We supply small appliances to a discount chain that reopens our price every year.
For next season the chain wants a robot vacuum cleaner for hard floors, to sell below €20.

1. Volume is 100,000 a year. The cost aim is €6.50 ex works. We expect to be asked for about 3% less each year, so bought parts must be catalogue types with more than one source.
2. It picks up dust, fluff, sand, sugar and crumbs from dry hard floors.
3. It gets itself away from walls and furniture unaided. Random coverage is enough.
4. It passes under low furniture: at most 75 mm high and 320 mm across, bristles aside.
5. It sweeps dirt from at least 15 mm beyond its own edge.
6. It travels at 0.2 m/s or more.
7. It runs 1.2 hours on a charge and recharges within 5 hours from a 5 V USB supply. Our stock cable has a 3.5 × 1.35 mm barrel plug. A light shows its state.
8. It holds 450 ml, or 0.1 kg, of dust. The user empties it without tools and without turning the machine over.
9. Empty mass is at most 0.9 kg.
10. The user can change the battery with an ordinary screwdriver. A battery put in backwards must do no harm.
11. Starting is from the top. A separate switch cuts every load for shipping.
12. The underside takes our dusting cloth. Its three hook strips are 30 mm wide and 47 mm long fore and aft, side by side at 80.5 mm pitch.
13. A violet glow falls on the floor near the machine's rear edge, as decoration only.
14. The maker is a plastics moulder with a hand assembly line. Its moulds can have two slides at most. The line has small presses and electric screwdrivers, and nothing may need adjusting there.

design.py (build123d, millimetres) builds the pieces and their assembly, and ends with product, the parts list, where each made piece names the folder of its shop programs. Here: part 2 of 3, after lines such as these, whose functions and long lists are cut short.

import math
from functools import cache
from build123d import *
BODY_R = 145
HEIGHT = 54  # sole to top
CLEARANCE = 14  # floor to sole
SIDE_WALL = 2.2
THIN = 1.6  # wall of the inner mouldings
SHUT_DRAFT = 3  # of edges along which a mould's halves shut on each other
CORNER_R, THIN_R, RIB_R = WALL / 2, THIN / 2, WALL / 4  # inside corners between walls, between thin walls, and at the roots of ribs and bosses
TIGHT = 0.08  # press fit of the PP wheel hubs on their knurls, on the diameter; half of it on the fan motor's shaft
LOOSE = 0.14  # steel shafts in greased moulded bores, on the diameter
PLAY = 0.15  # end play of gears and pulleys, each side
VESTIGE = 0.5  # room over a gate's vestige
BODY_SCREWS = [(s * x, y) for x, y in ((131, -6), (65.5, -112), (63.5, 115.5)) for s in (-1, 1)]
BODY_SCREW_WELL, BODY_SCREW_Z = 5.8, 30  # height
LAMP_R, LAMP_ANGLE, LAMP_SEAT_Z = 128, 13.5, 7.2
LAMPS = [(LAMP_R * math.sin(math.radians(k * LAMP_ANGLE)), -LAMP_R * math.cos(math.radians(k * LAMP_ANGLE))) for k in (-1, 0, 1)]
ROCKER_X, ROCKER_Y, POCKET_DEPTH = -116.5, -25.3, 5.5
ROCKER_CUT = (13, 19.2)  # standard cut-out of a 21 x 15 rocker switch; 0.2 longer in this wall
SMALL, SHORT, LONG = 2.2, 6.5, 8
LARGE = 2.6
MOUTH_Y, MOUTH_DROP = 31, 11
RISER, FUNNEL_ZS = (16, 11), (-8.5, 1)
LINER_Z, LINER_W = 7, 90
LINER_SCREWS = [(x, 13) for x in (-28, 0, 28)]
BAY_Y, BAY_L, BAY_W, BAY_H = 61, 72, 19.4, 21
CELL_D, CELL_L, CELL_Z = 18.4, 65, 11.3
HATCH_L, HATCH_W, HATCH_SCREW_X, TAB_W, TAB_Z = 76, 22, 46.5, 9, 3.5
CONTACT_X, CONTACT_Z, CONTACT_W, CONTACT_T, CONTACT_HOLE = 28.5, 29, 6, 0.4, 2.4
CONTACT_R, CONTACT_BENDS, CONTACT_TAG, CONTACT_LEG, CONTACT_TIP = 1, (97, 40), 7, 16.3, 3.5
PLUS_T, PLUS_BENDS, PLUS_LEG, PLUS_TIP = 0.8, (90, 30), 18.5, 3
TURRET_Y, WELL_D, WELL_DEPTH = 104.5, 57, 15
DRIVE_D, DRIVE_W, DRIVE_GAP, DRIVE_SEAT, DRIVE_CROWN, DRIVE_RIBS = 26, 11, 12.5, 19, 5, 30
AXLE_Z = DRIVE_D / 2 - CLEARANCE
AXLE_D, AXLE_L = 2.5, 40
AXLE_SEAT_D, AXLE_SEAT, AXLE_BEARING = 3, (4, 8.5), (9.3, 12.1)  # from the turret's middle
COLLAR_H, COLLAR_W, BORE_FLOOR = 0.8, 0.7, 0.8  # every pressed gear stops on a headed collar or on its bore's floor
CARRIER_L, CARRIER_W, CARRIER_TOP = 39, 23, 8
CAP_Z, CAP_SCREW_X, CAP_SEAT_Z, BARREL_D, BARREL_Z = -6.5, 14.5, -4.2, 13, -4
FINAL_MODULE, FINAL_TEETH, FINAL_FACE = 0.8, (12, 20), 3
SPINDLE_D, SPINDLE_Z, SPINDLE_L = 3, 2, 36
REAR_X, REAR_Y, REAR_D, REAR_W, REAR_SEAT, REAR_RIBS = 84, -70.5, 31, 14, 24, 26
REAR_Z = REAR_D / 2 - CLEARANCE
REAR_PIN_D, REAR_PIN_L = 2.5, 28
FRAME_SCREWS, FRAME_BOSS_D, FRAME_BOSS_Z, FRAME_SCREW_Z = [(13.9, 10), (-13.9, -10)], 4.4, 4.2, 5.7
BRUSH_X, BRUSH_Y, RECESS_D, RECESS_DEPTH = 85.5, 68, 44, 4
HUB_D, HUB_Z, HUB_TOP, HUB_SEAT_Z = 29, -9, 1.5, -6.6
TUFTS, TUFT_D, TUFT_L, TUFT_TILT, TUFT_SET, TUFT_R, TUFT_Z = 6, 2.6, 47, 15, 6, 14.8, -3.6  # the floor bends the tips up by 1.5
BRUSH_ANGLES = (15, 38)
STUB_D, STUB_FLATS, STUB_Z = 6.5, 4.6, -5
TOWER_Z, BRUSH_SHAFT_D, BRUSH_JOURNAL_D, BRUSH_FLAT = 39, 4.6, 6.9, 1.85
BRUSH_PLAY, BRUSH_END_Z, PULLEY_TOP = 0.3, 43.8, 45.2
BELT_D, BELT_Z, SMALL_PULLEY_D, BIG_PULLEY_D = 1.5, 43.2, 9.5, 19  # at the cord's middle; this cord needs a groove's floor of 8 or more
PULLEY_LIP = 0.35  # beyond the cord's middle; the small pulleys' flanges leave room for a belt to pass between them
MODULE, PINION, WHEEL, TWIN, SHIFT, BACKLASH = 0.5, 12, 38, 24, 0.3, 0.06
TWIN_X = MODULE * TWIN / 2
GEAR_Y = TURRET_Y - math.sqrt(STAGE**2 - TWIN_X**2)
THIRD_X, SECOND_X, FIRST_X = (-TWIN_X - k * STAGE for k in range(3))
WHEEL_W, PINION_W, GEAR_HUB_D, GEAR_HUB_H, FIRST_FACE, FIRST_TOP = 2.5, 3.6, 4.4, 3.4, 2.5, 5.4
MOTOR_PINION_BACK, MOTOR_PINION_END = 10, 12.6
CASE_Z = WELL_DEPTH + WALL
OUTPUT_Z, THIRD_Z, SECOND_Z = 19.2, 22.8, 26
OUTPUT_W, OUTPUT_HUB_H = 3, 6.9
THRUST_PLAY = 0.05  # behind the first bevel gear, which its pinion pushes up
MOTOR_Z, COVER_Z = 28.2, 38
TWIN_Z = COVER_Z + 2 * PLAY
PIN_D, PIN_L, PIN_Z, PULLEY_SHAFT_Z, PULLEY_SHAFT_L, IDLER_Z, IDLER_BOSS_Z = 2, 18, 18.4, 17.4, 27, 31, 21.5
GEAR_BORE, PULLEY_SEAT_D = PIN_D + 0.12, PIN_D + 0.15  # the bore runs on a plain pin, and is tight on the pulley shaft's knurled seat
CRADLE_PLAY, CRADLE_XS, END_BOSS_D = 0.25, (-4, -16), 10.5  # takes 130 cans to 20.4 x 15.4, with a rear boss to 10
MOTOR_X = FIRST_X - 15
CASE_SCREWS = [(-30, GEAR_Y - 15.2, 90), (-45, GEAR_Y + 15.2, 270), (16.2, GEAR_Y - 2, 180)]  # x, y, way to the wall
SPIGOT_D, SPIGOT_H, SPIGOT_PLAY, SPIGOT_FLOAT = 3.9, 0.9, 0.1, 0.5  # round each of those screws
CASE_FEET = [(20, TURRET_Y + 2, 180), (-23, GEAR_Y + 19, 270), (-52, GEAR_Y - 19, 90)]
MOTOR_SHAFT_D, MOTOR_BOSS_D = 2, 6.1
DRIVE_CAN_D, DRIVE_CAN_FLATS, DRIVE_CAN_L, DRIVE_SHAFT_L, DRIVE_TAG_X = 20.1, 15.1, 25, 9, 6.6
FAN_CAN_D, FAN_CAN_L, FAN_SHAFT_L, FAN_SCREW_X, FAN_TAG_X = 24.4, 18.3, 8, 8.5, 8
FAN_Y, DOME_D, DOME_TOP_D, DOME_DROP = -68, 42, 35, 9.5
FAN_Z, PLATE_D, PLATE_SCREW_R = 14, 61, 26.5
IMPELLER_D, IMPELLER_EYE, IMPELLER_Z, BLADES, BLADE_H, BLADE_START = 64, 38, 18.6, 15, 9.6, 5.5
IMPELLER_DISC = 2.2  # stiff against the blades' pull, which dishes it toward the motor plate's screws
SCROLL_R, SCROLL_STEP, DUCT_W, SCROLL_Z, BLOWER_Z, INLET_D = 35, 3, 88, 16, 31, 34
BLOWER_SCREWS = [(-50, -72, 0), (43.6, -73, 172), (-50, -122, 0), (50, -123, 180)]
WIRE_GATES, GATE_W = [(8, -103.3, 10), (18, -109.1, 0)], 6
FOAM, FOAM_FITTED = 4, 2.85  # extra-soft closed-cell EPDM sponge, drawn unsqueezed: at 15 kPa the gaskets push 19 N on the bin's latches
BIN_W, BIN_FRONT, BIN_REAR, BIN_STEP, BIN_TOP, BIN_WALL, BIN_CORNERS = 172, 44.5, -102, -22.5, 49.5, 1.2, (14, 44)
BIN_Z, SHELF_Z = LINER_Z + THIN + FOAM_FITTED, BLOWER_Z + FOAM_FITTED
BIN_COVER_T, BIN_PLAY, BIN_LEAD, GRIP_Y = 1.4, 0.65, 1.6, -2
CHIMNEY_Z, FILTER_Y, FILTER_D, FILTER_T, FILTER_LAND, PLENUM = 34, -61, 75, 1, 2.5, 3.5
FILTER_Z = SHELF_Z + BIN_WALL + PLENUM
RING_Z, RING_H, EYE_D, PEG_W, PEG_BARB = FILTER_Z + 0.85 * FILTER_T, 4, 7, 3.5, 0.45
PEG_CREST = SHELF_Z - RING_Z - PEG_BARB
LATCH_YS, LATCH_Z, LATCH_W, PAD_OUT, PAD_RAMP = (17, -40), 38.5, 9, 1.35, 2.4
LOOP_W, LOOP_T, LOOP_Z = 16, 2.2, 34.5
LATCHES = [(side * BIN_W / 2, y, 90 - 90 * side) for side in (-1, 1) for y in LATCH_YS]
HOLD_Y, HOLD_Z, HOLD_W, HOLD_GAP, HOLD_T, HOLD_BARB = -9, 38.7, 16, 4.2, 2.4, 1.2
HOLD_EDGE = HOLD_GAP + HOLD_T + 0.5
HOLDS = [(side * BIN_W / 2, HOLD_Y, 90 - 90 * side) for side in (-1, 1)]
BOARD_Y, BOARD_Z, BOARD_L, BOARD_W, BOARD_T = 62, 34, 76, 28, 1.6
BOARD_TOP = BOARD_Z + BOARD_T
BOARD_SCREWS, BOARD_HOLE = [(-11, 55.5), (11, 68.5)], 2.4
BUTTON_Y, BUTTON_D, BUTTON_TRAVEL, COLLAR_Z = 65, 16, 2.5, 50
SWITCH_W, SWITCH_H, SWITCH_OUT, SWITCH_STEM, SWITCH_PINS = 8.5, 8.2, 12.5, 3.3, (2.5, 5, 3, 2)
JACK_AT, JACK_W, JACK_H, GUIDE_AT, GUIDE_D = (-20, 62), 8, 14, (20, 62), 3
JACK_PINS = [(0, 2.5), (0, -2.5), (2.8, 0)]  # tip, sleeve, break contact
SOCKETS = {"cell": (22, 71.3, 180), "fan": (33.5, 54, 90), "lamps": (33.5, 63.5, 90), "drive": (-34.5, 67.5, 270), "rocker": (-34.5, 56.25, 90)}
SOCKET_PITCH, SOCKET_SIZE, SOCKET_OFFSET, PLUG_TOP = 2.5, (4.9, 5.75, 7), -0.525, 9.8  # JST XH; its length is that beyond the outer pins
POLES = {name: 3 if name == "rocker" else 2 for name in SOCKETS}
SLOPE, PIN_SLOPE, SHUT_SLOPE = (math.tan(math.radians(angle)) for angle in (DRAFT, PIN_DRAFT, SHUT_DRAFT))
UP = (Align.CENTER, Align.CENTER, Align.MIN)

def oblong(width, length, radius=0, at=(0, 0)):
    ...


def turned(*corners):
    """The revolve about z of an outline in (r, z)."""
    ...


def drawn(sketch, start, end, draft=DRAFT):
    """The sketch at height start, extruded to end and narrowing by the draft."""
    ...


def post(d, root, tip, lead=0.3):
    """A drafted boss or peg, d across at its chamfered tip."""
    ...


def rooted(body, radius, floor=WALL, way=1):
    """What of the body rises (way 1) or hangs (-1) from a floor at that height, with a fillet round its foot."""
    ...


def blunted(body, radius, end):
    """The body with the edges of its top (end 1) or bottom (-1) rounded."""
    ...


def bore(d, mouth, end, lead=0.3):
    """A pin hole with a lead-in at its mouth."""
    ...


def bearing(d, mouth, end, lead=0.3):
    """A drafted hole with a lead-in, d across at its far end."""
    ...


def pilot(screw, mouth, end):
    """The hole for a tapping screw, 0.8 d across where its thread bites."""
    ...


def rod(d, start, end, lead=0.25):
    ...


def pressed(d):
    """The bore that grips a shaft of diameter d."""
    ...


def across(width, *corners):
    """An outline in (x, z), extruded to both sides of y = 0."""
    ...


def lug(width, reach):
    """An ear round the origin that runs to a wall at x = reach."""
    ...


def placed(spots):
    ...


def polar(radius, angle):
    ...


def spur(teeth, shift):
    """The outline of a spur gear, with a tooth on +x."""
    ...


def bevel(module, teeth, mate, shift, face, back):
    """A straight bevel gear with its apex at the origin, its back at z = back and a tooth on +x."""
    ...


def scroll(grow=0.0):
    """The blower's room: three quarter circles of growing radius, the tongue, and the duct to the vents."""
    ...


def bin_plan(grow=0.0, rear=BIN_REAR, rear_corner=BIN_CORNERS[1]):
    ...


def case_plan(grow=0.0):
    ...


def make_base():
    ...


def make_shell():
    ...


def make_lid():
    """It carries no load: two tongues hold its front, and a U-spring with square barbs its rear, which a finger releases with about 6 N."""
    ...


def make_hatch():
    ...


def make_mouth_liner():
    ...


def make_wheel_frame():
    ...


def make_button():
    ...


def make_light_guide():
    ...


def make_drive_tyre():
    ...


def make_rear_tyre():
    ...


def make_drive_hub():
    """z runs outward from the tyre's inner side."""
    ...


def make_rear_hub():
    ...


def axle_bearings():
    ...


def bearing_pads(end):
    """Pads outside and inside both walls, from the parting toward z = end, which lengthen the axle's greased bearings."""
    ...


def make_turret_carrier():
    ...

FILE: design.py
def make_axle_cap():
    floor = CAP_Z + 1.5
    with BuildPart() as cap:
        add(drawn(oblong(CARRIER_L, CARRIER_W, CARRIER_W / 2 - 0.5), AXLE_Z, CAP_Z))
        fillet(cap.faces().sort_by(Axis.Z)[0].edges(), 0.8)
        with Locations((0, 0, BARREL_Z)):
            barrel = Cylinder(BARREL_D / 2, CARRIER_W, rotation=(90, 0, 0), mode=Mode.PRIVATE)
            room = Cylinder(BARREL_D / 2 - 1.4, CARRIER_W, rotation=(90, 0, 0), mode=Mode.PRIVATE)
        add(barrel & drawn(oblong(BARREL_D + 2, CARRIER_W - 0.3), CAP_Z + 1, -CLEARANCE))
        add(blunted(drawn(oblong(CARRIER_L - 3, CARRIER_W - 3, CARRIER_W / 2 - 2), AXLE_Z, floor), THIN_R, -1), mode=Mode.SUBTRACT)
        trough = (room & drawn(oblong(BARREL_D, CARRIER_W - 3.2), CARRIER_TOP, -CLEARANCE)).solid()
        add(trough.fillet(THIN_R, trough.edges().filter_by(GeomType.ELLIPSE)), mode=Mode.SUBTRACT)
        with Locations((CAP_SCREW_X, 0), (-CAP_SCREW_X, 0)):
            add(rooted(post(7.4, CAP_Z + 1, CAP_SEAT_Z + 1.4), RIB_R, floor))
            add(post(5, CAP_Z + 1, AXLE_Z))
            add([bore(4.8, CAP_Z, CAP_SEAT_Z), bore(SMALL + 0.3, CAP_SEAT_Z, AXLE_Z, 0.1)], mode=Mode.SUBTRACT)
        with GridLocations(16, CARRIER_W - 4.3, 2, 2):  # tabs that centre it in the carrier
            add(drawn(oblong(3, 1.2), CAP_Z + 1, AXLE_Z + 1.2) + drawn(oblong(3, 2.4), CAP_Z + 1, AXLE_Z - 0.2))
        add(bearing_pads(BARREL_Z - BARREL_D / 2 + 0.9))
        add(axle_bearings(), mode=Mode.SUBTRACT)
    return cap.part


def make_turret_gear():
    """The spindle's end stops on the floor of its bore."""
    back, floor = CARRIER_TOP - THIN - PLAY - AXLE_Z, SPINDLE_Z - AXLE_Z
    with BuildPart() as gear:
        add(bevel(FINAL_MODULE, FINAL_TEETH[1], FINAL_TEETH[0], -0.2, FINAL_FACE, back - 0.9))
        add([post(6, back - 1, back), post(6, back - 1, floor - BORE_FLOOR)])
        add(bore(pressed(SPINDLE_D), back, floor), mode=Mode.SUBTRACT)
    return gear.part


def make_axle_pinion():
    """Its bore clears the wheel's knurl, and its nose stops on the axle's collar. Its back, with the gate's vestige, runs free: the wheel hubs take the axle's thrust."""
    nose, back = AXLE_SEAT
    with BuildPart() as pinion:
        add(bevel(FINAL_MODULE, *FINAL_TEETH, 0.2, FINAL_FACE, back))
        add(post(5.2, back - 2, nose))
        add(bore(pressed(AXLE_SEAT_D), nose, back, 0.2), mode=Mode.SUBTRACT)
    return pinion.part


def shaft(d, length):
    with BuildPart() as pin:
        add(rod(d, 0, length))
    return pin.part


def collared(d, length, collar, seat_d=0, seat_end=0):
    """The profile (r, z) of a headed shaft whose collar begins at z = collar; a thicker seat may run from the collar to seat_end."""
    r, seat, top = d / 2, seat_d / 2, collar + COLLAR_H
    rim = max(r, seat) + COLLAR_W
    below = [(r, seat_end), (seat, seat_end + 0.3), (seat, collar)] if seat and seat_end < collar else [(r, collar)]
    above = [(seat, top), (seat, seat_end - 0.3), (r, seat_end)] if seat and seat_end > collar else [(r, top)]
    return [(0, 0), (r - 0.25, 0), (r, 0.25), *below, (rim, collar), (rim, top), *above, (r, length - 0.25), (r - 0.25, length), (0, length)]


AXLE = collared(AXLE_D, AXLE_L, AXLE_L / 2 + AXLE_SEAT[0] - COLLAR_H, AXLE_SEAT_D, AXLE_L / 2 + AXLE_SEAT[1])
SPINDLE = collared(SPINDLE_D, SPINDLE_L, OUTPUT_Z - SPINDLE_Z)
PULLEY_SHAFT = collared(PIN_D, PULLEY_SHAFT_L, THIRD_Z + GEAR_HUB_H - PULLEY_SHAFT_Z, PULLEY_SEAT_D, THIRD_Z - PINION_W - PULLEY_SHAFT_Z)
IDLER_SHAFT = collared(PIN_D, PULLEY_SHAFT_L, IDLER_Z - COLLAR_H - PULLEY_SHAFT_Z)


def stepped_shaft(profile):
    with BuildPart() as pin:
        add(turned(*profile))
    return pin.part


def make_axle():
    return stepped_shaft(AXLE)


def make_spindle():
    return stepped_shaft(SPINDLE)


def make_pulley_shaft():
    return stepped_shaft(PULLEY_SHAFT)


def make_idler_shaft():
    return stepped_shaft(IDLER_SHAFT)


# ---------------------------------------------------------------- gearbox


def drive_can(length, grow=0.0):
    with BuildPart() as can:
        Cylinder(DRIVE_CAN_D / 2 + grow, length, align=(Align.CENTER, Align.CENTER, Align.MAX))
        Box(2 * DRIVE_CAN_D, DRIVE_CAN_FLATS + 2 * grow, 2 * length, mode=Mode.INTERSECT)
    return can.part


MOTOR_PLACE = Plane((MOTOR_X, GEAR_Y, MOTOR_Z), x_dir=(0, 1, 0), z_dir=(1, 0, 0)).location


def motor_window(way):
    """In the end wall, for the motor's terminals and rear boss; way: 1 above the parting, -1 below."""
    with BuildPart() as window:
        with Locations((MOTOR_X - DRIVE_CAN_L - 1, GEAR_Y, MOTOR_Z)):
            Cylinder(END_BOSS_D / 2, 4, rotation=(0, 90, 0))
            add(drawn(oblong(4, 17), 0, way * 3.3, 0))
            add(drawn(oblong(4, 17), 0, way * END_BOSS_D, SHUT_DRAFT), mode=Mode.INTERSECT)
    return window.part


def case_half(back):
    """A tray from the parting at the motor's axis to z = back, with the motor's cradle."""
    way = math.copysign(1, back - MOTOR_Z)
    with BuildPart() as half:
        add(drawn(case_plan(THIN), MOTOR_Z, back))
        fillet(half.faces().sort_by(Axis.Z)[-1 if way > 0 else 0].edges(), 1)
        add(drawn(case_plan(), MOTOR_Z, back - way * THIN), mode=Mode.SUBTRACT)
        with Locations(*[(MOTOR_X + x, GEAR_Y) for x in (0.8, *CRADLE_XS)]):
            add(drawn(oblong(1.5, 23.4), back - way * 1.2, MOTOR_Z))
        add(MOTOR_PLACE * drive_can(DRIVE_CAN_L, CRADLE_PLAY), mode=Mode.SUBTRACT)
        with Locations(*[(MOTOR_X + x, GEAR_Y + y) for x in CRADLE_XS for y in (-4, 4)]):  # crush ribs grip the can's flats
            add(drawn(oblong(1.2, 1.2), MOTOR_Z + way * (DRIVE_CAN_FLATS / 2 + CRADLE_PLAY), MOTOR_Z + way * (DRIVE_CAN_FLATS / 2 - 0.04), 45))
        with Locations(MOTOR_PLACE):
            Cylinder(MOTOR_BOSS_D / 2 + 0.05, 6, mode=Mode.SUBTRACT)
        add(motor_window(way), mode=Mode.SUBTRACT)
    return half.part


def make_gearbox_case():
    with BuildPart() as case:
        add(case_half(CASE_Z))
        for x, top in ((SECOND_X, SECOND_Z - PINION_W - PLAY), (FIRST_X, SECOND_Z + 3.2 - PINION_W - 2 * PLAY + THRUST_PLAY)):
            with Locations((x, GEAR_Y)):  # the plain pins are pressed to the floor, and their gears run on them
                add(post(GEAR_HUB_D, CASE_Z + 1, top, 0.2))
                add(bore(pressed(PIN_D), top, PIN_Z), mode=Mode.SUBTRACT)
        for x, top in ((THIRD_X, THIRD_Z - PINION_W - PLAY), (TWIN_X, IDLER_BOSS_Z)):
            with Locations((x, GEAR_Y)):  # open below, for an anvil under each shaft
                add(post(GEAR_HUB_D, CASE_Z + 1, top, 0.2))
                add(bearing(PIN_D + LOOSE, top, CASE_Z), mode=Mode.SUBTRACT)
        with Locations((0, TURRET_Y)):  # the spindle's bearing centres the case in the well's roof
            add([post(6, CASE_Z + 1, OUTPUT_Z - PLAY), post(8, CASE_Z + 1, WELL_DEPTH + 0.1, 0.4)])
            add(bearing(SPINDLE_D + LOOSE, OUTPUT_Z - PLAY, WELL_DEPTH), mode=Mode.SUBTRACT)
        with placed(CASE_SCREWS):
            add([drawn(lug(5.2, 3.4), MOTOR_Z, MOTOR_Z - 6.5), post(SPIGOT_D, MOTOR_Z, MOTOR_Z + SPIGOT_H, 0.2)])
            add(pilot(SMALL, MOTOR_Z + SPIGOT_H, MOTOR_Z - 6.5), mode=Mode.SUBTRACT)
        with placed(CASE_FEET):
            add(drawn(lug(8, 7.2), MOTOR_Z, MOTOR_Z - THIN))
            add(bore(LARGE + 0.3, MOTOR_Z, MOTOR_Z - THIN, 0.2), mode=Mode.SUBTRACT)
    return case.part


def spigot_slot(width):
    with BuildSketch() as shape:
        SlotCenterToCenter(SPIGOT_FLOAT - SPIGOT_PLAY, width)
    return shape.sketch


def make_gearbox_cover():
    register, clear, slotted = (spot[:2] for spot in CASE_SCREWS)
    fit, floor = SPIGOT_D + SPIGOT_PLAY, MOTOR_Z + SPIGOT_H + 0.05
    inside, blind, through = COVER_Z - 1, PIN_Z + PIN_L + 2 * PLAY, COVER_Z + PLAY
    seats = (THIRD_X, THIRD_Z + GEAR_HUB_H + COLLAR_H + PLAY, through), (SECOND_X, SECOND_Z + GEAR_HUB_H + VESTIGE, blind), (FIRST_X, MOTOR_Z + FIRST_TOP + THRUST_PLAY, blind), (TWIN_X, IDLER_Z + PLAY, through)
    with BuildPart() as cover:
        add(case_half(COVER_Z))
        for x, seat, end in seats:
            with Locations((x, GEAR_Y)):
                add(post(GEAR_HUB_D, inside, seat, 0.2))
                if end > COVER_Z:
                    add(post(5, inside, end, 0.1))
                add(bearing(PIN_D + LOOSE, seat, end), mode=Mode.SUBTRACT)
        with Locations((0, TURRET_Y)):  # the spindle ends flush with the top, where an anvil backs it while the turret gear is pressed on
            add(post(6, inside, OUTPUT_Z + OUTPUT_HUB_H + PLAY))
            add(bearing(SPINDLE_D + LOOSE, OUTPUT_Z + OUTPUT_HUB_H + PLAY, COVER_Z), mode=Mode.SUBTRACT)
        with placed(CASE_SCREWS):
            add(drawn(lug(6.4, 3.4), MOTOR_Z, MOTOR_Z + 2.4))
            add(bore(SMALL + 0.3, MOTOR_Z + 2.4, MOTOR_Z, 0.1), mode=Mode.SUBTRACT)
        # The spigot beside the gear pins locates the cover, the far one clocks it in a slot that points at the first, and the third stands clear.
        with Locations(register):
            add(bore(fit, MOTOR_Z, floor, 0.2), mode=Mode.SUBTRACT)
        with Locations(Location(slotted, math.degrees(math.atan2(slotted[1] - register[1], slotted[0] - register[0])))):
            add([drawn(spigot_slot(fit), MOTOR_Z, floor, 0), drawn(spigot_slot(fit + 0.4), MOTOR_Z, MOTOR_Z + 0.2, 45)], mode=Mode.SUBTRACT)
        with Locations(clear):
            add(bore(SPIGOT_D + SPIGOT_FLOAT, MOTOR_Z, floor, 0.1), mode=Mode.SUBTRACT)
    return cover.part


def make_motor_pinion():
    """It is pressed down to a shim on the motor's boss, with the shaft's rear end backed."""
    with BuildPart() as pinion:
        add(bevel(MODULE, PINION, WHEEL, SHIFT, FIRST_FACE, MOTOR_PINION_BACK))
        add(post(4.6, MOTOR_PINION_BACK - 0.1, MOTOR_PINION_END))
        add(bore(pressed(MOTOR_SHAFT_D), MOTOR_PINION_END, 0), mode=Mode.SUBTRACT)
    return pinion.part


def make_first_gear():
    foot = SECOND_Z + 3.2 - PINION_W - MOTOR_Z
    with BuildPart() as gear:
        add(bevel(MODULE, WHEEL, PINION, -SHIFT, FIRST_FACE, FIRST_TOP - 0.7), rotation=(0, 0, 180 / WHEEL))
        extrude(Plane.XY.offset(foot) * spur(PINION, SHIFT), 4 - foot)
        add(post(GEAR_HUB_D, 4, FIRST_TOP, 0.2))
        add(bore(GEAR_BORE, foot, FIRST_TOP, 0.2), mode=Mode.SUBTRACT)
    return gear.part


def make_cluster_gear():
    with BuildPart() as gear:
        extrude(spur(WHEEL, -SHIFT), WHEEL_W)
        extrude(Plane.XY.offset(-PINION_W) * spur(PINION, SHIFT), PINION_W)
        add(post(GEAR_HUB_D, 1, GEAR_HUB_H, 0.2))
        add(turned((3.9, WHEEL_W), (4.1, WHEEL_W - 1), (7.1, WHEEL_W - 1), (7.3, WHEEL_W)), mode=Mode.SUBTRACT)
        add(bore(GEAR_BORE, GEAR_HUB_H, -PINION_W, 0.2), mode=Mode.SUBTRACT)
    return gear.part


def make_output_gear():
    with BuildPart() as gear:
        extrude(spur(WHEEL, -SHIFT), OUTPUT_W)
        add(post(4.9, 1, OUTPUT_HUB_H, 0.2))
        add(turned((3.9, OUTPUT_W), (4.1, OUTPUT_W - 1), (7.1, OUTPUT_W - 1), (7.3, OUTPUT_W)), mode=Mode.SUBTRACT)
        add([bore(SPINDLE_D + 2 * COLLAR_W + 0.2, 0, COLLAR_H, 0.1), bore(pressed(SPINDLE_D), COLLAR_H, OUTPUT_HUB_H, 0.2)], mode=Mode.SUBTRACT)
    return gear.part


def groove(pitch_d, z):
    """The corners of a pulley's rim, upward, round a belt at height z."""
    floor, rim, half = (pitch_d - BELT_D) / 2, pitch_d / 2 + PULLEY_LIP, 0.6 * BELT_D
    return (rim, z - half - 1.1), (rim, z - half - 0.15), (floor, z - half + 0.1, 0.78), (floor, z + half - 0.1, 0.78), (rim, z + half + 0.15), (rim, z + half + 1.1)


def make_pulley_gear():
    """Its shaft's end stops on the floor of its bore."""
    rim = groove(SMALL_PULLEY_D, BELT_Z - TWIN_Z)
    (r, low), top = rim[0], rim[-1][1]
    with BuildPart() as gear:
        extrude(spur(TWIN, 0), low)
        add(turned((0, low), *rim[:-1], (r, top, 0.4), (0, top)))
        add(turned((2.5, 0), (2.6, 2), (3.9, 2), (4.1, 0)), mode=Mode.SUBTRACT)
        add(bore(pressed(PIN_D), 0, PULLEY_SHAFT_Z + PULLEY_SHAFT_L - TWIN_Z), mode=Mode.SUBTRACT)
    return gear.part


# ---------------------------------------------------------------- side brushes


def make_brush_pulley():
    rim = groove(BIG_PULLEY_D, BELT_Z)
    foot, low, top, inner = TOWER_Z + BRUSH_PLAY, rim[0][1], PULLEY_TOP, BIG_PULLEY_D / 2 - 2.3
    with BuildPart() as pulley:
        add(turned((0, foot), (3.6, foot), (3.65, low), *rim[:-1], (rim[-1][0], top), (inner + 0.05, top), (inner, low + 1.4), (3.65, low + 1.4), (3.6, top), (0, top)))
        with PolarLocations((inner + 3.6) / 2, 4):
            add(drawn(oblong(inner - 2.6, 1.1), low + 1, top - 0.4))
        add(bearing(BRUSH_SHAFT_D, foot, BRUSH_END_Z) - drawn(oblong(4, 8, at=(BRUSH_FLAT + 2.05, 0)), BRUSH_END_Z, foot), mode=Mode.SUBTRACT)
        add(bore(SMALL + 0.3, top, BRUSH_END_Z, 0.2), mode=Mode.SUBTRACT)
    return pulley.part


def stub_plan(grow=0.0):
    with BuildSketch() as shape:
        Circle(STUB_D / 2 + grow)
        Rectangle(2 * STUB_D, STUB_FLATS + 2 * grow, mode=Mode.INTERSECT)
    return shape.sketch


def make_brush_shaft():
    """Flats drive the hub and the pulley, so the screws at both ends carry no torque."""
    r, journal, flange, top = BRUSH_SHAFT_D / 2, BRUSH_JOURNAL_D / 2, RECESS_DEPTH - PLAY, BRUSH_END_Z
    with BuildPart() as spindle:
        add(turned((0, flange - 1.4), (5, flange - 1.4), (5, flange), (journal, flange), (journal - 0.05, flange + 3), (r + 0.32, flange + 4.2), (r + 0.02, TOWER_Z - 2), (r - 0.07, top - 0.3), (r - 0.3, top), (0, top)))
        add(drawn(stub_plan(), flange - 1.4, STUB_Z))
        add(drawn(oblong(4, 6, at=(BRUSH_FLAT + 1.98, 0)), top, TOWER_Z), mode=Mode.SUBTRACT)  # flat for the pulley
        add([pilot(SMALL, STUB_Z, STUB_Z + 12.5), pilot(SMALL, top, top - 9)], mode=Mode.SUBTRACT)
    return spindle.part


TUFT_PLACES = [Rot(0, 0, k * 360 / TUFTS) * Pos(TUFT_R, 0, TUFT_Z) * Rot(0, 90 + TUFT_TILT, 0) for k in range(TUFTS)]


def make_brush_hub(drilled=True):
    r, top = HUB_D / 2, HUB_TOP
    with BuildPart() as hub:
        face = ((0, HUB_SEAT_Z), (2.4, HUB_SEAT_Z), (2.5, HUB_Z + 0.8), (6.8, HUB_Z + 1, 20), (r - 3.2, HUB_Z + 2.1), (r - 1.6, HUB_Z), (r - 0.2, HUB_Z, 0.7))
        add(turned(*face, (r + 0.8, top), (r - 0.7, top), (r - 1.5, HUB_Z + 3.4), (4.8, HUB_Z + 3.4), (4.7, top), (0, top)))
        with PolarLocations(10.8, TUFTS):  # seats of the tufts
            add(drawn(oblong(6.6, 4.2), HUB_Z + 3, 0.6))
        add([drawn(stub_plan(0.12), top, STUB_Z), bore(SMALL + 0.3, HUB_SEAT_Z, top, 0.1)], mode=Mode.SUBTRACT)
        if drilled:
            with Locations(*TUFT_PLACES):
                add(turned((0, 2), (TUFT_D / 2, 2), (TUFT_D / 2, -TUFT_SET), (0, -TUFT_SET - 0.3 * TUFT_D)), mode=Mode.SUBTRACT)
    return hub.part


def make_tuft():
    end = TUFT_L - TUFT_SET
    with BuildPart() as tuft:
        with BuildSketch(Plane.XY.offset(3)):
            Ellipse(TUFT_D / 2 - 0.04, TUFT_D / 2 - 0.03)
        with BuildSketch(Plane.XY.offset(end)):
            Ellipse(1.4, 3.4)
        loft(ruled=True)
        with Locations((0, 0, -TUFT_SET)):
            Cylinder(TUFT_D / 2 - 0.02, TUFT_SET + 3, align=UP)
        with BuildSketch(Plane.YZ):
            for y, start in ((-2, 17), (-0.7, 11), (0.7, 13), (2, 19)):
                Polygon((y * (0.3 + 0.7 * start / end), start), (y + 0.25, end + 1), (y - 0.25, end + 1), align=None)
        extrude(amount=3, both=True, mode=Mode.SUBTRACT)
    return tuft.part


BELT_SPAN = math.hypot(BRUSH_X - TWIN_X, BRUSH_Y - GEAR_Y)


def make_belt():
    small, big = SMALL_PULLEY_D / 2, BIG_PULLEY_D / 2
    lean = math.asin((small - big) / BELT_SPAN)
    start, end = (small * math.sin(lean), small * math.cos(lean)), (BELT_SPAN + big * math.sin(lean), big * math.cos(lean))
    with BuildPart() as belt:
        with BuildLine() as middle:
            Line(start, end)
            ThreePointArc(end, (BELT_SPAN + big, 0), (end[0], -end[1]))
            Line((end[0], -end[1]), (start[0], -start[1]))
            ThreePointArc((start[0], -start[1]), (-small, 0), start)
        with BuildSketch(Plane(origin=(*start, 0), z_dir=(math.cos(lean), -math.sin(lean), 0))):
            Circle(BELT_D / 2)
        sweep(path=middle.wire())
    return belt.part


# ---------------------------------------------------------------- blower and bin


def make_motor_plate():
    with BuildPart() as plate:
        add(turned((0, 0), (PLATE_D / 2 + 0.6, 0), (PLATE_D / 2 + 0.55, THIN), (0, THIN)))
        add(bore(MOTOR_BOSS_D + 0.05, 0, THIN), mode=Mode.SUBTRACT)
        with PolarLocations(PLATE_SCREW_R, 3, 90):  # cups that centre it on its posts
            add(post(7.8, 0.5, -1.2) - bore(5.4, -1.2, 0))
            add(bore(SMALL + 0.3, THIN, 0, 0.2), mode=Mode.SUBTRACT)
        with Locations((0, -FAN_SCREW_X), (0, FAN_SCREW_X)):
            add(bore(2.2, THIN, 0, 0.2), mode=Mode.SUBTRACT)
    return plate.part


def make_impeller():
    """Backward-curved blades; it turns anticlockwise seen from the inlet.

    It is pressed on at the bench, with the shaft's rear end backed; the motor plate is then screwed down through its three holes.
    """
    r, eye, disc, foot = IMPELLER_D / 2, IMPELLER_EYE / 2, IMPELLER_DISC, FAN_Z + 2 - IMPELLER_Z
    with BuildSketch() as blade:
        with BuildLine():
            spine = ThreePointArc(polar(eye, 0), polar((eye + r) / 2, math.radians(-21)), polar(r - 0.9, math.radians(-36)))
        SlotArc(spine, 1.3)
    with BuildPart() as impeller:
        add(turned((0, foot), (2.7, foot), (2.8, 0), (r, 0), (r, disc), (4, disc, 1.5), (2.2, 4.8, 1), (0, 4.8)))
        with PolarLocations(0, BLADES, BLADE_START):
            add(drawn(blade.sketch, 1, BLADE_H))
        with PolarLocations(PLATE_SCREW_R, 3, 90):
            Cylinder(2.4, disc, align=UP, mode=Mode.SUBTRACT)
        add(bore(MOTOR_SHAFT_D - TIGHT / 2, foot, FAN_Z + FAN_SHAFT_L - IMPELLER_Z), mode=Mode.SUBTRACT)
    return impeller.part


def blower_room(start=SCROLL_Z):
    return blunted(drawn(scroll(0.15), start, BLOWER_Z - THIN), THIN_R, 1)


def blower_reach():
    """The cover's duct ends on this cone, just inside the shell."""
    end = BODY_R - SIDE_WALL - 0.6
    return turned((0, SCROLL_Z), (end, SCROLL_Z), (end - SHUT_SLOPE * (BLOWER_Z - SCROLL_Z), BLOWER_Z), (0, BLOWER_Z))


def make_blower_cover():
    with BuildPart() as cover:
        add(blunted(drawn(scroll(1.75), SCROLL_Z, BLOWER_Z), THIN_R + THIN, 1))
        add(blower_room(), mode=Mode.SUBTRACT)
        add(blower_reach(), mode=Mode.INTERSECT)
        with placed(BLOWER_SCREWS):
            add(drawn(lug(7, 5.2), SCROLL_Z, SCROLL_Z + THIN))
            add(bore(LARGE + 0.3, SCROLL_Z + THIN, SCROLL_Z, 0.2), mode=Mode.SUBTRACT)
        with placed(WIRE_GATES):  # tongues that key it to the base and close the gates over the wires
            add(drawn(oblong(GATE_W - 0.4, 1.3), SCROLL_Z + 0.5, 8))
        with BuildSketch(Plane.XY.offset(BLOWER_Z)):  # guarded inlet
            with Locations((0, FAN_Y)):
                Circle(INLET_D / 2)
                Circle(11, mode=Mode.SUBTRACT)
                Circle(9.6)
                Circle(3, mode=Mode.SUBTRACT)
                with PolarLocations(0, 3):
                    Rectangle(INLET_D + 2, 1.4, mode=Mode.SUBTRACT)
        extrude(amount=-THIN, mode=Mode.SUBTRACT)
    return cover.part


def bin_body(inset):
    with BuildPart() as body:
        add(drawn(bin_plan(-inset), BIN_TOP, SHELF_Z + inset))
        fall = SLOPE * (BIN_TOP - SHELF_Z - inset)
        add(drawn(bin_plan(-inset - fall, BIN_STEP, 6), SHELF_Z + inset, BIN_Z + inset))
        chamfer(body.faces().sort_by(Axis.Z)[0].edges(), BIN_LEAD - 0.6 * inset)
    return body.part


def bin_feature(width, lead=0.0):
    """The body between the two sides of an arm or pad on the bin's wall, which lies at x = 0; lead: the chamfer at its foot."""
    with BuildPart() as body:
        add(drawn(oblong(24, width), BIN_TOP, BIN_Z, SHUT_DRAFT))
        if lead:
            chamfer(body.faces().sort_by(Axis.Z)[0].edges(), lead)
    return body.part


def make_bin():
    floor, shelf, root, seat = BIN_Z + BIN_WALL, SHELF_Z + BIN_WALL, BIN_Z + BIN_LEAD + 0.2, FILTER_D / 2 - FILTER_LAND
    face, tip = HOLD_EDGE - 0.2, HOLD_EDGE + HOLD_BARB
    barb = (face - 0.05, HOLD_Z - 3.6), (tip, HOLD_Z - 0.6), (tip, HOLD_Z), (face, HOLD_Z)
    gap = (HOLD_GAP + 0.4, BIN_TOP), (HOLD_GAP, root + HOLD_T, 1), (0.6, root + HOLD_T, 1), (0.2, BIN_TOP)
    arm = across(HOLD_W + 2, (-0.9, BIN_TOP), (-0.9, root), (HOLD_GAP + HOLD_T, root + 0.3, 2.5), *barb, (face - 0.15, BIN_TOP, 0.8), *gap)
    pad = across(LATCH_W + 2, (-0.6, BIN_TOP), (-0.6, LATCH_Z), (PAD_OUT, LATCH_Z), (PAD_OUT + 0.1, BIN_TOP - PAD_RAMP), (0.05, BIN_TOP))
    with BuildPart() as tray:
        add(bin_body(0))
        add(bin_body(BIN_WALL), mode=Mode.SUBTRACT)
        with Locations((0, MOUTH_Y)):  # the chimney keeps the dust from falling back; gussets brace it against the gasket's push
            add(drawn(oblong(RISER[0] + 0.5 + 2 * BIN_WALL, RISER[1] + 0.5 + 2 * BIN_WALL, 2.9), floor - 0.5, CHIMNEY_Z))
            reach = BIN_FRONT - MOUTH_Y
            with GridLocations(RISER[0] - 4, 0, 2, 1):
                add(drawn(oblong(1.3, reach, at=(0, reach / 2)), BIN_Z, CHIMNEY_Z - 6) & Pos(0, -MOUTH_Y) * bin_body(BIN_WALL / 2))
            add(drawn(oblong(RISER[0] + 0.5, RISER[1] + 0.5, 1.5), BIN_Z, CHIMNEY_Z), mode=Mode.SUBTRACT)
        with Locations((0, FAN_Y, SHELF_Z)):
            Cylinder(INLET_D / 2, BIN_WALL, align=UP, mode=Mode.SUBTRACT)
        with Locations((0, FILTER_Y)):  # the filter lies on a seat and on ribs, which meet over the outlet in an eye for its ring
            add(turned((seat - 0.05, shelf - 0.5), (seat + 1.35, shelf - 0.5), (seat + 1.3, FILTER_Z), (seat, FILTER_Z)))
            with PolarLocations(0, 3, 0, 180):
                add(drawn(oblong(2 * seat + 1, 1.1), SHELF_Z, FILTER_Z))
            add(post(EYE_D + 3.6, SHELF_Z, FILTER_Z, 0.1))
            add(bearing(EYE_D, FILTER_Z, SHELF_Z, 0.5), mode=Mode.SUBTRACT)
        with placed(HOLDS):
            add(arm & bin_feature(HOLD_W, root + HOLD_T - BIN_Z - 0.1))
        with placed(LATCHES):  # pads for the cover's loops, ramped on top
            add(pad & bin_feature(LATCH_W))
    return tray.part


def loop_window():
    """The window in a loop of the bin's cover, which tapers like the pad that it takes; the bin's wall lies at x = 0."""
    return drawn(oblong(4, LATCH_W + 1, at=(1.45, 0)), BIN_TOP + BIN_COVER_T, LATCH_Z - 0.15, SHUT_DRAFT)


def make_bin_cover():
    top, plug = BIN_TOP + BIN_COVER_T, -BIN_WALL - 0.2
    with BuildPart() as cover:
        add(drawn(bin_plan(), BIN_TOP, top))
        add(drawn(bin_plan(plug), BIN_TOP, BIN_TOP - 3.5) - drawn(bin_plan(plug - 1.1), BIN_TOP - 3.5, BIN_TOP))
        with Locations((0, GRIP_Y - 10), (0, GRIP_Y + 10)):  # two finger wells
            add(drawn(oblong(40, 17, 6.4), BIN_TOP, top - 9, 4))
            add(drawn(oblong(37.4, 14.4, 5.1), top, top - 9 + BIN_WALL, 4), mode=Mode.SUBTRACT)
        with placed(LATCHES):  # the loops catch 1.1 under the bin's pads, so the bin is carried by its cover; a nail lifts each off with about 3 N
            add([drawn(oblong(LOOP_T, LOOP_W, at=(LOOP_T / 2 + 0.1, 0)), BIN_TOP, LOOP_Z), drawn(oblong(2 * LOOP_T + 0.2, LOOP_W), BIN_TOP, top)])
            add(loop_window(), mode=Mode.SUBTRACT)
            add(across(LOOP_W, (0, LOOP_Z - 0.1), (PAD_OUT + 0.2, LOOP_Z - 0.1), (0, LATCH_Z - 0.8)), mode=Mode.SUBTRACT)
    return cover.part

def make_filter_ring():
    """The felt is welded under its rim and hub. Its split peg snaps through the bin's eye and holds the felt on the seat; pinched by its spokes, it pulls out with about 12 N."""
    r, leg, tip = FILTER_D / 2, EYE_D / 2 - 0.1, EYE_D / 2 + PEG_BARB
    barb = (leg, PEG_CREST + PEG_BARB + 0.1), (tip, PEG_CREST), (tip, PEG_CREST - 0.2), (leg - 0.2, PEG_CREST - 1.6)
    peg = turned((leg - 1.2, 0), (leg, 0), *barb, (leg - 1, PEG_CREST - 1.6))
    ridge = turned((0, 0), (r - 0.5, 0), (r - 0.5, RING_H - 0.5), (10, 2 * RING_H), (0, 2 * RING_H))
    with BuildPart() as ring:
        add(turned((r - FILTER_LAND, 0), (r, 0), (r - 0.05, RING_H), (r - 1.3, RING_H), (r - 1.34, 1.2), (r - FILTER_LAND, 1.2)))
        with PolarLocations(0, 2, 45, 180):
            add(drawn(oblong(FILTER_D, 1.3), 0, 2 * RING_H) & ridge)
        add([post(EYE_D + 4, 0, 1.3), peg & drawn(oblong(2 * EYE_D, PEG_W), 0, PEG_CREST - 2, 0)])
    return ring.part


FILTER_HOLE = EYE_D + 2 * PEG_BARB + 0.1


def make_filter():
    with BuildPart() as felt:
        Cylinder(FILTER_D / 2, FILTER_T, align=UP)
        Cylinder(FILTER_HOLE / 2, FILTER_T, align=UP, mode=Mode.SUBTRACT)
    return felt.part


# The mouth gasket also closes the liner's pockets. The two gaskets' pushes balance about the bin's arms.
MOUTH_GASKET, MOUTH_GASKET_HOLE = (78, 20, 7), (RISER[0] + 1, RISER[1] + 1, 2)
BLOWER_GASKET_HOLE = INLET_D + 1
BLOWER_GASKET_D = BLOWER_GASKET_HOLE + 2 * FOAM


def make_mouth_gasket():
    with BuildPart() as gasket:
        with BuildSketch():
            RectangleRounded(*MOUTH_GASKET)
            RectangleRounded(*MOUTH_GASKET_HOLE, mode=Mode.SUBTRACT)
        extrude(amount=FOAM)
    return gasket.part


def make_blower_gasket():
    with BuildPart() as gasket:
        with BuildSketch():
            Circle(BLOWER_GASKET_D / 2)
            Circle(BLOWER_GASKET_HOLE / 2, mode=Mode.SUBTRACT)
        extrude(amount=FOAM)
    return gasket.part


# ---------------------------------------------------------------- electrics


def contact_foot(bend, leg, thickness):
    """From the screw to the first bend, so that the contact's crest lies on the end of the cell."""
    down = math.radians(bend)
    return CELL_L / 2 - CONTACT_X - CONTACT_R * (2 * math.sin(down) - 1) - thickness * (math.sin(down) - 1) - leg * math.cos(down)


def contact_strip(thickness, bends, length, tip):
    """A bent strip with a solder tag; the origin is under the screw, the cell lies toward -x and -z."""
    middle = CONTACT_R + thickness / 2
    with BuildPart() as contact:
        with BuildSketch(Plane.XZ):
            with BuildLine():
                foot = Line((-CONTACT_TAG, thickness / 2), (contact_foot(bends[0], length, thickness), thickness / 2))
                knee = JernArc(foot @ 1, foot % 1, middle, -bends[0])
                leg = Line(knee @ 1, knee @ 1 + (knee % 1) * length)
                crest = JernArc(leg @ 1, leg % 1, middle, bends[1])
                Line(crest @ 1, crest @ 1 + (crest % 1) * tip)
            trace(line_width=thickness)
        extrude(amount=CONTACT_W / 2, both=True)
        Cylinder(CONTACT_HOLE / 2, 2, mode=Mode.SUBTRACT)
        with Locations((2 - CONTACT_TAG, 0)):
            Cylinder(0.7, 2, mode=Mode.SUBTRACT)
    return contact.part


def make_cell_contact():
    """The leaf spring at the minus end, which presses the cell on the plus contact."""
    return contact_strip(CONTACT_T, CONTACT_BENDS, CONTACT_LEG, CONTACT_TIP)


def make_plus_contact():
    """It is stiff, and stays behind the guard ribs."""
    return contact_strip(PLUS_T, PLUS_BENDS, PLUS_LEG, PLUS_TIP)


def board_holes():
    """(x, y, d) of the holes for the screws and for the parts that are pieces of their own."""
    holes = [(x, y, BOARD_HOLE) for x, y in BOARD_SCREWS]
    holes += [(spot.position.X, BUTTON_Y + spot.position.Y, 0.9) for spot in GridLocations(*SWITCH_PINS).local_locations]
    holes += [(JACK_AT[0] + x, JACK_AT[1] + y, 1.3) for x, y in JACK_PINS]
    return holes + [(*socket_pin(name, pin), 1) for name in SOCKETS for pin in range(1, POLES[name] + 1)]


def socket_pin(name, pin):
    x, y, angle = SOCKETS[name]
    dx, dy = polar((pin - (POLES[name] + 1) / 2) * SOCKET_PITCH, math.radians(angle))
    return x + dx, y + dy


def make_board():
    with BuildPart() as board:
        with BuildSketch():
            RectangleRounded(BOARD_L, BOARD_W, 2)
            for x, y, d in board_holes():
                with Locations((x, y - BOARD_Y)):
                    Circle(d / 2, mode=Mode.SUBTRACT)
        extrude(amount=BOARD_T)
    return board.part


def make_drive_motor():
    with BuildPart() as motor:
        add(drive_can(DRIVE_CAN_L - 5))
        fillet(motor.faces().sort_by(Axis.Z)[-1].edges(), 0.9)
        with Locations((0, 0, 5 - DRIVE_CAN_L)):
            add(drive_can(5, -0.5))
        Cylinder(MOTOR_BOSS_D / 2, 1.6, align=UP)
        Cylinder(MOTOR_SHAFT_D / 2 + 0.02, 5.2, mode=Mode.SUBTRACT)
        with Locations((0, 0, -DRIVE_CAN_L)):
            Cylinder(MOTOR_BOSS_D / 2, 3)
            with GridLocations(2 * DRIVE_TAG_X, 0, 2, 1):
                Box(0.4, 2, 6)
    return motor.part


def make_fan_motor():
    with BuildPart() as motor:
        add(turned((0, -FAN_CAN_L - 1.2), (3, -FAN_CAN_L - 1.2), (3, -FAN_CAN_L), (FAN_CAN_D / 2 - 0.5, -FAN_CAN_L), (FAN_CAN_D / 2 - 0.5, 2.5 - FAN_CAN_L), (FAN_CAN_D / 2, 2.5 - FAN_CAN_L), (FAN_CAN_D / 2, 0, 0.9), (3, 0), (3, 1.2), (0, 1.2)))
        Cylinder(MOTOR_SHAFT_D / 2 + 0.02, 5.2, mode=Mode.SUBTRACT)
        with GridLocations(2 * FAN_SCREW_X, 0, 2, 1):
            Cylinder(1, 7, mode=Mode.SUBTRACT)
        with Locations((0, -FAN_TAG_X, -FAN_CAN_L), (0, FAN_TAG_X, -FAN_CAN_L)):
            Box(2, 0.4, 5)
    return motor.part


def make_motor_shaft(length):
    with BuildPart() as rotor:
        add(rod(MOTOR_SHAFT_D, -2.5, length, 0.2))
    return rotor.part


def make_cell():
    r = CELL_D / 2
    with BuildPart() as cell:
        add(turned((0, 0), (r - 0.4, 0), (r, 0.5), (r, CELL_L - 1.7), (r - 0.4, CELL_L - 1.2), (3.3, CELL_L - 1.2), (3.3, CELL_L), (0, CELL_L)))
    return cell.part


def make_lamp():
    with BuildPart() as lamp:
        add(turned((0, 0), (2.9, 0), (2.9, 1), (2.5, 1), (2.5, 8.6, 2.45), (0, 8.6)))
        with Locations((-1.25, 0, -2), (1.25, 0, -2)):
            Box(0.5, 0.5, 4)
    return lamp.part


ROCKER_TILT, ROCKER_RIM, ROCKER_DEPTH, ROCKER_TAB = 10, 2, 12.5, 7.5


def make_rocker_housing():
    width, length = ROCKER_CUT
    with BuildPart() as housing:
        Box(21, 15, ROCKER_RIM, align=UP)
        fillet(housing.edges().filter_by(Axis.Z), 1)
        chamfer(housing.faces().sort_by(Axis.Z)[-1].edges(), 0.5)
        with Locations((0, 0, -ROCKER_DEPTH)):
            Box(length - 0.3, width - 0.3, ROCKER_DEPTH, align=UP)
        with BuildSketch(Plane.XZ):  # snap wedges
            end = length / 2 - 0.2
            Polygon((end, -1.3), (end + 0.75, -2.9), (end, -8.1), align=None)
            mirror(about=Plane.YZ)
        extrude(amount=2.9, both=True)
        with Locations((0, 0, -4.6)):
            Box(length - 2.3, width - 1.7, 10, align=UP, mode=Mode.SUBTRACT)
        with Locations(Location((0, 0, ROCKER_RIM / 2), (90, 0, 0))):
            Cylinder(0.65, width - 0.8, mode=Mode.SUBTRACT)
        with Locations(*[(x, 0, -ROCKER_DEPTH - ROCKER_TAB) for x in (0, 7)]):
            Box(0.8, 4.8, ROCKER_TAB, align=UP)
    return housing.part


def make_rocker():
    width, length = ROCKER_CUT
    r, slope, top = length / 2 - 1.3, math.tan(math.radians(ROCKER_TILT)), ROCKER_RIM / 2 + 0.9
    with BuildPart() as level:
        with BuildSketch(Plane.XZ):
            Circle(r)
            Polygon((0, top), (r, top + r * slope), (r, -2), (-r, -2), (-r, top + r * slope), align=None, mode=Mode.INTERSECT)
        extrude(amount=width / 2 - 1, both=True)
        Cylinder(0.6, width - 0.9, rotation=(90, 0, 0))
    with BuildPart() as rocker:
        with Locations(Location((0, 0, ROCKER_RIM / 2), (0, -ROCKER_TILT, 0))):
            add(level.part)
    return rocker.part


def make_switch_body():
    with BuildPart() as body:
        Box(SWITCH_W, SWITCH_W, SWITCH_H, align=UP)
        chamfer(body.faces().sort_by(Axis.Z)[-1].edges(), 0.3)
        with Locations((0, 0, SWITCH_H)):
            Box(SWITCH_STEM + 0.2, SWITCH_STEM + 0.2, 3, mode=Mode.SUBTRACT)
        with Locations((0, 0, SWITCH_H - 1.8 - BUTTON_TRAVEL)):
            Box(SWITCH_STEM + 1.2, SWITCH_STEM + 1.2, BUTTON_TRAVEL + 1.1, align=UP, mode=Mode.SUBTRACT)
        with GridLocations(*SWITCH_PINS):
            with Locations((0, 0, -1.1)):
                Box(0.6, 0.3, 4.2)
    return body.part


def make_switch_stem():
    with BuildPart() as stem:
        with Locations((0, 0, SWITCH_H - 1.75)):
            Box(SWITCH_STEM + 1, SWITCH_STEM + 1, 1, align=UP)
            Box(SWITCH_STEM, SWITCH_STEM, SWITCH_OUT - SWITCH_H + 1.75, align=UP)
        chamfer(stem.faces().sort_by(Axis.Z)[-1].edges(), 0.3)
    return stem.part


def make_charging_socket():
    """Takes the standard 3.5 x 1.35 barrel plug, which opens its break contact."""
    with BuildPart() as socket:
        Box(JACK_W, JACK_W, JACK_H, align=UP)
        add(turned((0.65, JACK_H - 9), (1.9, JACK_H - 9), (1.9, JACK_H - 0.4), (2.3, JACK_H), (0, JACK_H), (0, JACK_H - 1), (0.65, JACK_H - 1.4)), mode=Mode.SUBTRACT)
        with Locations(*[(x, y, -1.1) for x, y in JACK_PINS]):
            Box(1, 0.3, 4.2)
    return socket.part


def make_socket(poles=2):
    span = (poles - 1) * SOCKET_PITCH
    length, width, height = span + SOCKET_SIZE[0], *SOCKET_SIZE[1:]
    with BuildPart() as socket:
        with Locations((0, SOCKET_OFFSET)):
            Box(length, width, height, align=UP)
        with Locations((0, SOCKET_OFFSET, 2)):
            Box(length - 1.6, width - 1.6, height, align=UP, mode=Mode.SUBTRACT)
        with Locations((0, SOCKET_OFFSET + width / 2, 3)):  # keyways
            with GridLocations(span + 1.1, 0, 2, 1):
                Box(1.1, 2, height, align=UP, mode=Mode.SUBTRACT)
        with Locations((0, 0, -1.2)):
            with GridLocations(SOCKET_PITCH, 0, poles, 1):
                Box(0.64, 0.64, 4.4)
    return socket.part


def make_plug(poles=2):
    span = (poles - 1) * SOCKET_PITCH
    length, width = span + SOCKET_SIZE[0], SOCKET_SIZE[1]
    with BuildPart() as plug:
        with Locations((0, SOCKET_OFFSET, 2)):
            Box(length - 1.56, width - 1.56, PLUG_TOP - 2, align=UP)
        with Locations((0, SOCKET_OFFSET, PLUG_TOP - 1)):
            Box(length - 0.1, width - 1.56, 1, align=UP)
        with Locations((0, SOCKET_OFFSET + width / 2 - 0.6, 3.2)):  # keys
            with GridLocations(span + 1.1, 0, 2, 1):
                Box(0.9, 0.9, 5.6, align=UP)
    return plug.part


def make_screw(d, length, head, high, tapping=True):
    """A pan head with a cross recess."""
    r, tip = d / 2, (0.1 * d, 0.8 * d) if tapping else (0.38 * d, 0.12 * d)
    with BuildPart() as screw:
        add(turned((0, -length), (tip[0], -length), (r, tip[1] - length), (r, 0), (head / 2, 0), (head / 2, high, 0.5 * high), (0, high)))
        with Locations((0, 0, high)):
            with PolarLocations(0, 2, angular_range=180):
                Box(0.55 * head, 0.13 * head, high, mode=Mode.SUBTRACT)
    return screw.part


# ---------------------------------------------------------------- assembly

ON_ITS_BACK = Location((0, 0, HEIGHT), (0, 180, 0))
OVER = Rot(180, 0, 0)


def at(x=0.0, y=0.0, z=0.0, angle=0.0):
    return ON_ITS_BACK * Location((x, y, z), (0, 0, angle))


def point(x, y, z):
    return [-x, y, HEIGHT - z]


def way(x, y, z):
    return [-x, y, -z]


def meshed(angle, teeth, mate, bearing):
    """The angle of a gear that meshes with one standing at angle; bearing leads from that one to it."""
    return bearing + 180 + 180 / mate + (bearing - angle) * teeth / mate


SECOND_ANGLE = meshed(0, PINION, WHEEL, 0)
THIRD_ANGLE = meshed(SECOND_ANGLE, PINION, WHEEL, 0)
OUTPUT_ANGLE = meshed(THIRD_ANGLE, PINION, WHEEL, math.degrees(math.atan2(TURRET_Y - GEAR_Y, TWIN_X)))
SIDES = (-1, 1)  # left, right

if __name__ == "__main__":
    small_screw, long_screw, large_screw = make_screw(SMALL, SHORT, 4.2, 1.83), make_screw(SMALL, LONG, 4.2, 1.83), make_screw(LARGE, LONG, 4.9, 2.16)
    motor_screw, gear_pin, rear_pin = make_screw(2, 4, 4, 1.6, tapping=False), shaft(PIN_D, PIN_L), shaft(REAR_PIN_D, REAR_PIN_L)
    frame, rear_hub, rear_tyre, drive_hub, drive_tyre = make_wheel_frame(), make_rear_hub(), make_rear_tyre(), make_drive_hub(), make_drive_tyre()
    cluster, pulley_gear, belt = make_cluster_gear(), make_pulley_gear(), make_belt()
    brush_shaft, brush_pulley, brush_hub, tuft = make_brush_shaft(), make_brush_pulley(), make_brush_hub(), make_tuft()
    lamp, socket, plug = make_lamp(), make_socket(), make_plug()

    rear = [at(side * REAR_X, REAR_Y, REAR_Z) * Rot(0, 90, 0) for side in SIDES]
    drive = [at(0, TURRET_Y + side * DRIVE_GAP, AXLE_Z) * Rot(-90 * side, 0, 0) for side in SIDES]
    brushes = [at(side * BRUSH_X, BRUSH_Y, 0, angle) for side, angle in zip(SIDES, BRUSH_ANGLES)]
    belts = [at(side * TWIN_X, GEAR_Y, BELT_Z, math.degrees(math.atan2(BRUSH_Y - GEAR_Y, side * (BRUSH_X - TWIN_X)))) for side in SIDES]
    rocker = ON_ITS_BACK * Plane((ROCKER_X, ROCKER_Y, POCKET_DEPTH), x_dir=(0, -1, 0), z_dir=(0, 0, -1)).location
    *sockets, rocker_socket = [at(x, y, BOARD_TOP, angle) for x, y, angle in SOCKETS.values()]
    plate_screws = [polar(PLATE_SCREW_R, math.radians(90 + 120 * k)) for k in range(3)]

    assembly = Compound(children=[
        at() * make_base(),  # Base-1
        at() * make_shell(),  # Shell-1
        at() * make_lid(),  # Lid-1
        at(0, BAY_Y) * make_hatch(),  # Hatch-1
        at(0, MOUTH_Y) * make_mouth_liner(),  # Mouth liner-1
        at(0, BUTTON_Y) * make_button(),  # Button-1
        at(*GUIDE_AT) * make_light_guide(),  # Light guide-1
        *[at(side * REAR_X, REAR_Y) * frame for side in SIDES],  # Wheel frame
        *[place * rear_hub for place in rear],  # Rear hub
        *[place * Pos(0, 0, -REAR_W / 2) * rear_tyre for place in rear],  # Rear tyre
        *[place * Pos(0, 0, -REAR_PIN_L / 2) * rear_pin for place in rear],  # Rear pin
        at(0, TURRET_Y) * make_turret_carrier(),  # Turret carrier-1
        at(0, TURRET_Y) * make_axle_cap(),  # Axle cap-1
        at(0, TURRET_Y - AXLE_L / 2, AXLE_Z) * Rot(-90, 0, 0) * make_axle(),  # Axle-1
        ON_ITS_BACK * Plane((0, TURRET_Y, AXLE_Z), x_dir=(0, 0, 1), z_dir=(0, 1, 0)).location * make_axle_pinion(),  # Axle pinion-1
        *[place * drive_hub for place in drive],  # Drive hub
        *[place * drive_tyre for place in drive],  # Drive tyre
        at(0, TURRET_Y, AXLE_Z, 90 + 180 / FINAL_TEETH[1]) * make_turret_gear(),  # Turret gear-1
        at(0, TURRET_Y, SPINDLE_Z) * make_spindle(),  # Spindle-1
        at() * make_gearbox_case(),  # Gearbox case-1
        at() * make_gearbox_cover(),  # Gearbox cover-1
        at(0, TURRET_Y, OUTPUT_Z, OUTPUT_ANGLE) * make_output_gear(),  # Output gear-1
        at(FIRST_X, GEAR_Y, MOTOR_Z) * make_first_gear(),  # First gear-1
        at(SECOND_X, GEAR_Y, SECOND_Z, SECOND_ANGLE) * cluster,  # Cluster gear-1
        at(THIRD_X, GEAR_Y, THIRD_Z, THIRD_ANGLE) * cluster,  # Cluster gear-2
        *[at(x, GEAR_Y, PIN_Z) * gear_pin for x in (FIRST_X, SECOND_X)],  # Gear pin
        at(THIRD_X, GEAR_Y, PULLEY_SHAFT_Z) * make_pulley_shaft(),  # Pulley shaft-1
        at(TWIN_X, GEAR_Y, PULLEY_SHAFT_Z) * make_idler_shaft(),  # Idler shaft-1
        at(-TWIN_X, GEAR_Y, TWIN_Z) * pulley_gear,  # Pulley gear-1
        at(TWIN_X, GEAR_Y, TWIN_Z, meshed(0, TWIN, TWIN, 0)) * pulley_gear,  # Pulley gear-2
        ON_ITS_BACK * MOTOR_PLACE * make_drive_motor(),  # Drive motor-1
        ON_ITS_BACK * MOTOR_PLACE * make_motor_shaft(DRIVE_SHAFT_L),  # Drive motor shaft-1
        ON_ITS_BACK * Plane((FIRST_X, GEAR_Y, MOTOR_Z), x_dir=(0, 0, 1), z_dir=(-1, 0, 0)).location * make_motor_pinion(),  # Motor pinion-1
        *[place * belt for place in belts],  # Belt
        *[place * brush_pulley for place in brushes],  # Brush pulley
        *[place * brush_shaft for place in brushes],  # Brush shaft
        *[place * brush_hub for place in brushes],  # Brush hub
        *[place * seat * tuft for place in brushes for seat in TUFT_PLACES],  # Tuft
        at(0, FAN_Y, FAN_Z, 90) * make_fan_motor(),  # Fan motor-1
        at(0, FAN_Y, FAN_Z) * make_motor_shaft(FAN_SHAFT_L),  # Fan motor shaft-1
        at(0, FAN_Y, FAN_Z) * make_motor_plate(),  # Motor plate-1
        at(0, FAN_Y, IMPELLER_Z) * make_impeller(),  # Impeller-1
        at() * make_blower_cover(),  # Blower cover-1
        at() * make_bin(),  # Bin-1
        at() * make_bin_cover(),  # Bin cover-1
        at(0, FILTER_Y, FILTER_Z) * make_filter(),  # Filter-1
        at(0, FILTER_Y, RING_Z) * make_filter_ring(),  # Filter ring-1
        at(0, MOUTH_Y, LINER_Z + THIN) * make_mouth_gasket(),  # Mouth gasket-1
        at(0, FAN_Y, BLOWER_Z) * make_blower_gasket(),  # Blower gasket-1
        at(-CELL_L / 2, BAY_Y, CELL_Z) * Rot(0, 90, 0) * make_cell(),  # Cell-1
        at(-CONTACT_X, BAY_Y, CONTACT_Z, 180) * make_cell_contact(),  # Cell contact-1
        at(CONTACT_X, BAY_Y, CONTACT_Z) * make_plus_contact(),  # Plus contact-1
        at(0, BOARD_Y, BOARD_Z) * make_board(),  # Board-1
        at(0, BUTTON_Y, BOARD_TOP) * make_switch_body(),  # Start switch-1
        at(0, BUTTON_Y, BOARD_TOP) * make_switch_stem(),  # Start switch stem-1
        at(*JACK_AT, BOARD_TOP) * make_charging_socket(),  # Charging socket-1
        *[place * socket for place in sockets],  # Socket
        *[place * plug for place in sockets],  # Plug
        rocker_socket * make_socket(POLES["rocker"]),  # Rocker socket-1
        rocker_socket * make_plug(POLES["rocker"]),  # Rocker plug-1
        rocker * make_rocker_housing(),  # Rocker switch-1
        rocker * make_rocker(),  # Rocker-1
        *[at(x, y, LAMP_SEAT_Z + 1, 90) * OVER * lamp for x, y in LAMPS],  # Floor lamp
        *[at(x, y, BODY_SCREW_Z) * OVER * large_screw for x, y in BODY_SCREWS],  # Large screw
        *[at(x, y, MOTOR_Z) * large_screw for x, y, _ in CASE_FEET],  # Large screw
        *[at(x, y, SCROLL_Z + THIN) * large_screw for x, y, _ in BLOWER_SCREWS],  # Large screw
        *[at(side * CAP_SCREW_X, TURRET_Y, CAP_SEAT_Z) * OVER * long_screw for side in SIDES],  # Long screw
        *[place * Pos(0, 0, HUB_SEAT_Z) * OVER * long_screw for place in brushes],  # Long screw
        *[at(x, y, MOTOR_Z + 2.4) * long_screw for x, y, _ in CASE_SCREWS],  # Long screw
        at(HATCH_SCREW_X, BAY_Y, TAB_Z - 1.5) * OVER * small_screw,  # Small screw-1
        *[at(x, y, LINER_Z + THIN) * small_screw for x, y in LINER_SCREWS],  # Small screw
        *[at(side * CONTACT_X, BAY_Y, CONTACT_Z + t) * small_screw for side, t in zip(SIDES, (CONTACT_T, PLUS_T))],  # Small screw
        *[at(x, y, BOARD_TOP) * small_screw for x, y in BOARD_SCREWS],  # Small screw
        *[at(x, FAN_Y + y, FAN_Z + THIN) * small_screw for x, y in plate_screws],  # Small screw
        *[at(side * REAR_X + x, REAR_Y + y, FRAME_SCREW_Z) * small_screw for side in SIDES for x, y in FRAME_SCREWS],  # Small screw
        *[place * Pos(0, 0, PULLEY_TOP) * small_screw for place in brushes],  # Small screw
        *[at(0, FAN_Y + side * FAN_SCREW_X, FAN_Z + THIN) * motor_screw for side in SIDES],  # Motor screw
    ])

    def copies(piece, first, last=None):
        return [f"{piece}-{k}" for k in range(first, (last or first) + 1)]

    def made(piece, material, finish, **more):
        return {piece: {"folder": piece.lower().replace(" ", "_"), "material": material, "finish": finish, **more}}

    def bought(piece, name, material, finish, grams, **more):
        return {piece: {"bought": name, "material": material, "finish": finish, "grams": grams, **more}}

    def hinge(name, where, axis=(0, 0, 1), on="chassis", **more):
        return {"name": name, "type": "hinge", "on": on, "moves": name, "at": point(*where), "axis": way(*axis), **more}

    def put(names, side, travel, **more):
        """side: where it comes from, as the cleaner runs."""
        return {"put": [names] if isinstance(names, str) else names, "from": way(*side), "travel": travel, **more}

    def group(name, first, *steps):
        return {"group": name, "steps": [{"put": [first] if isinstance(first, str) else first}, *steps]}
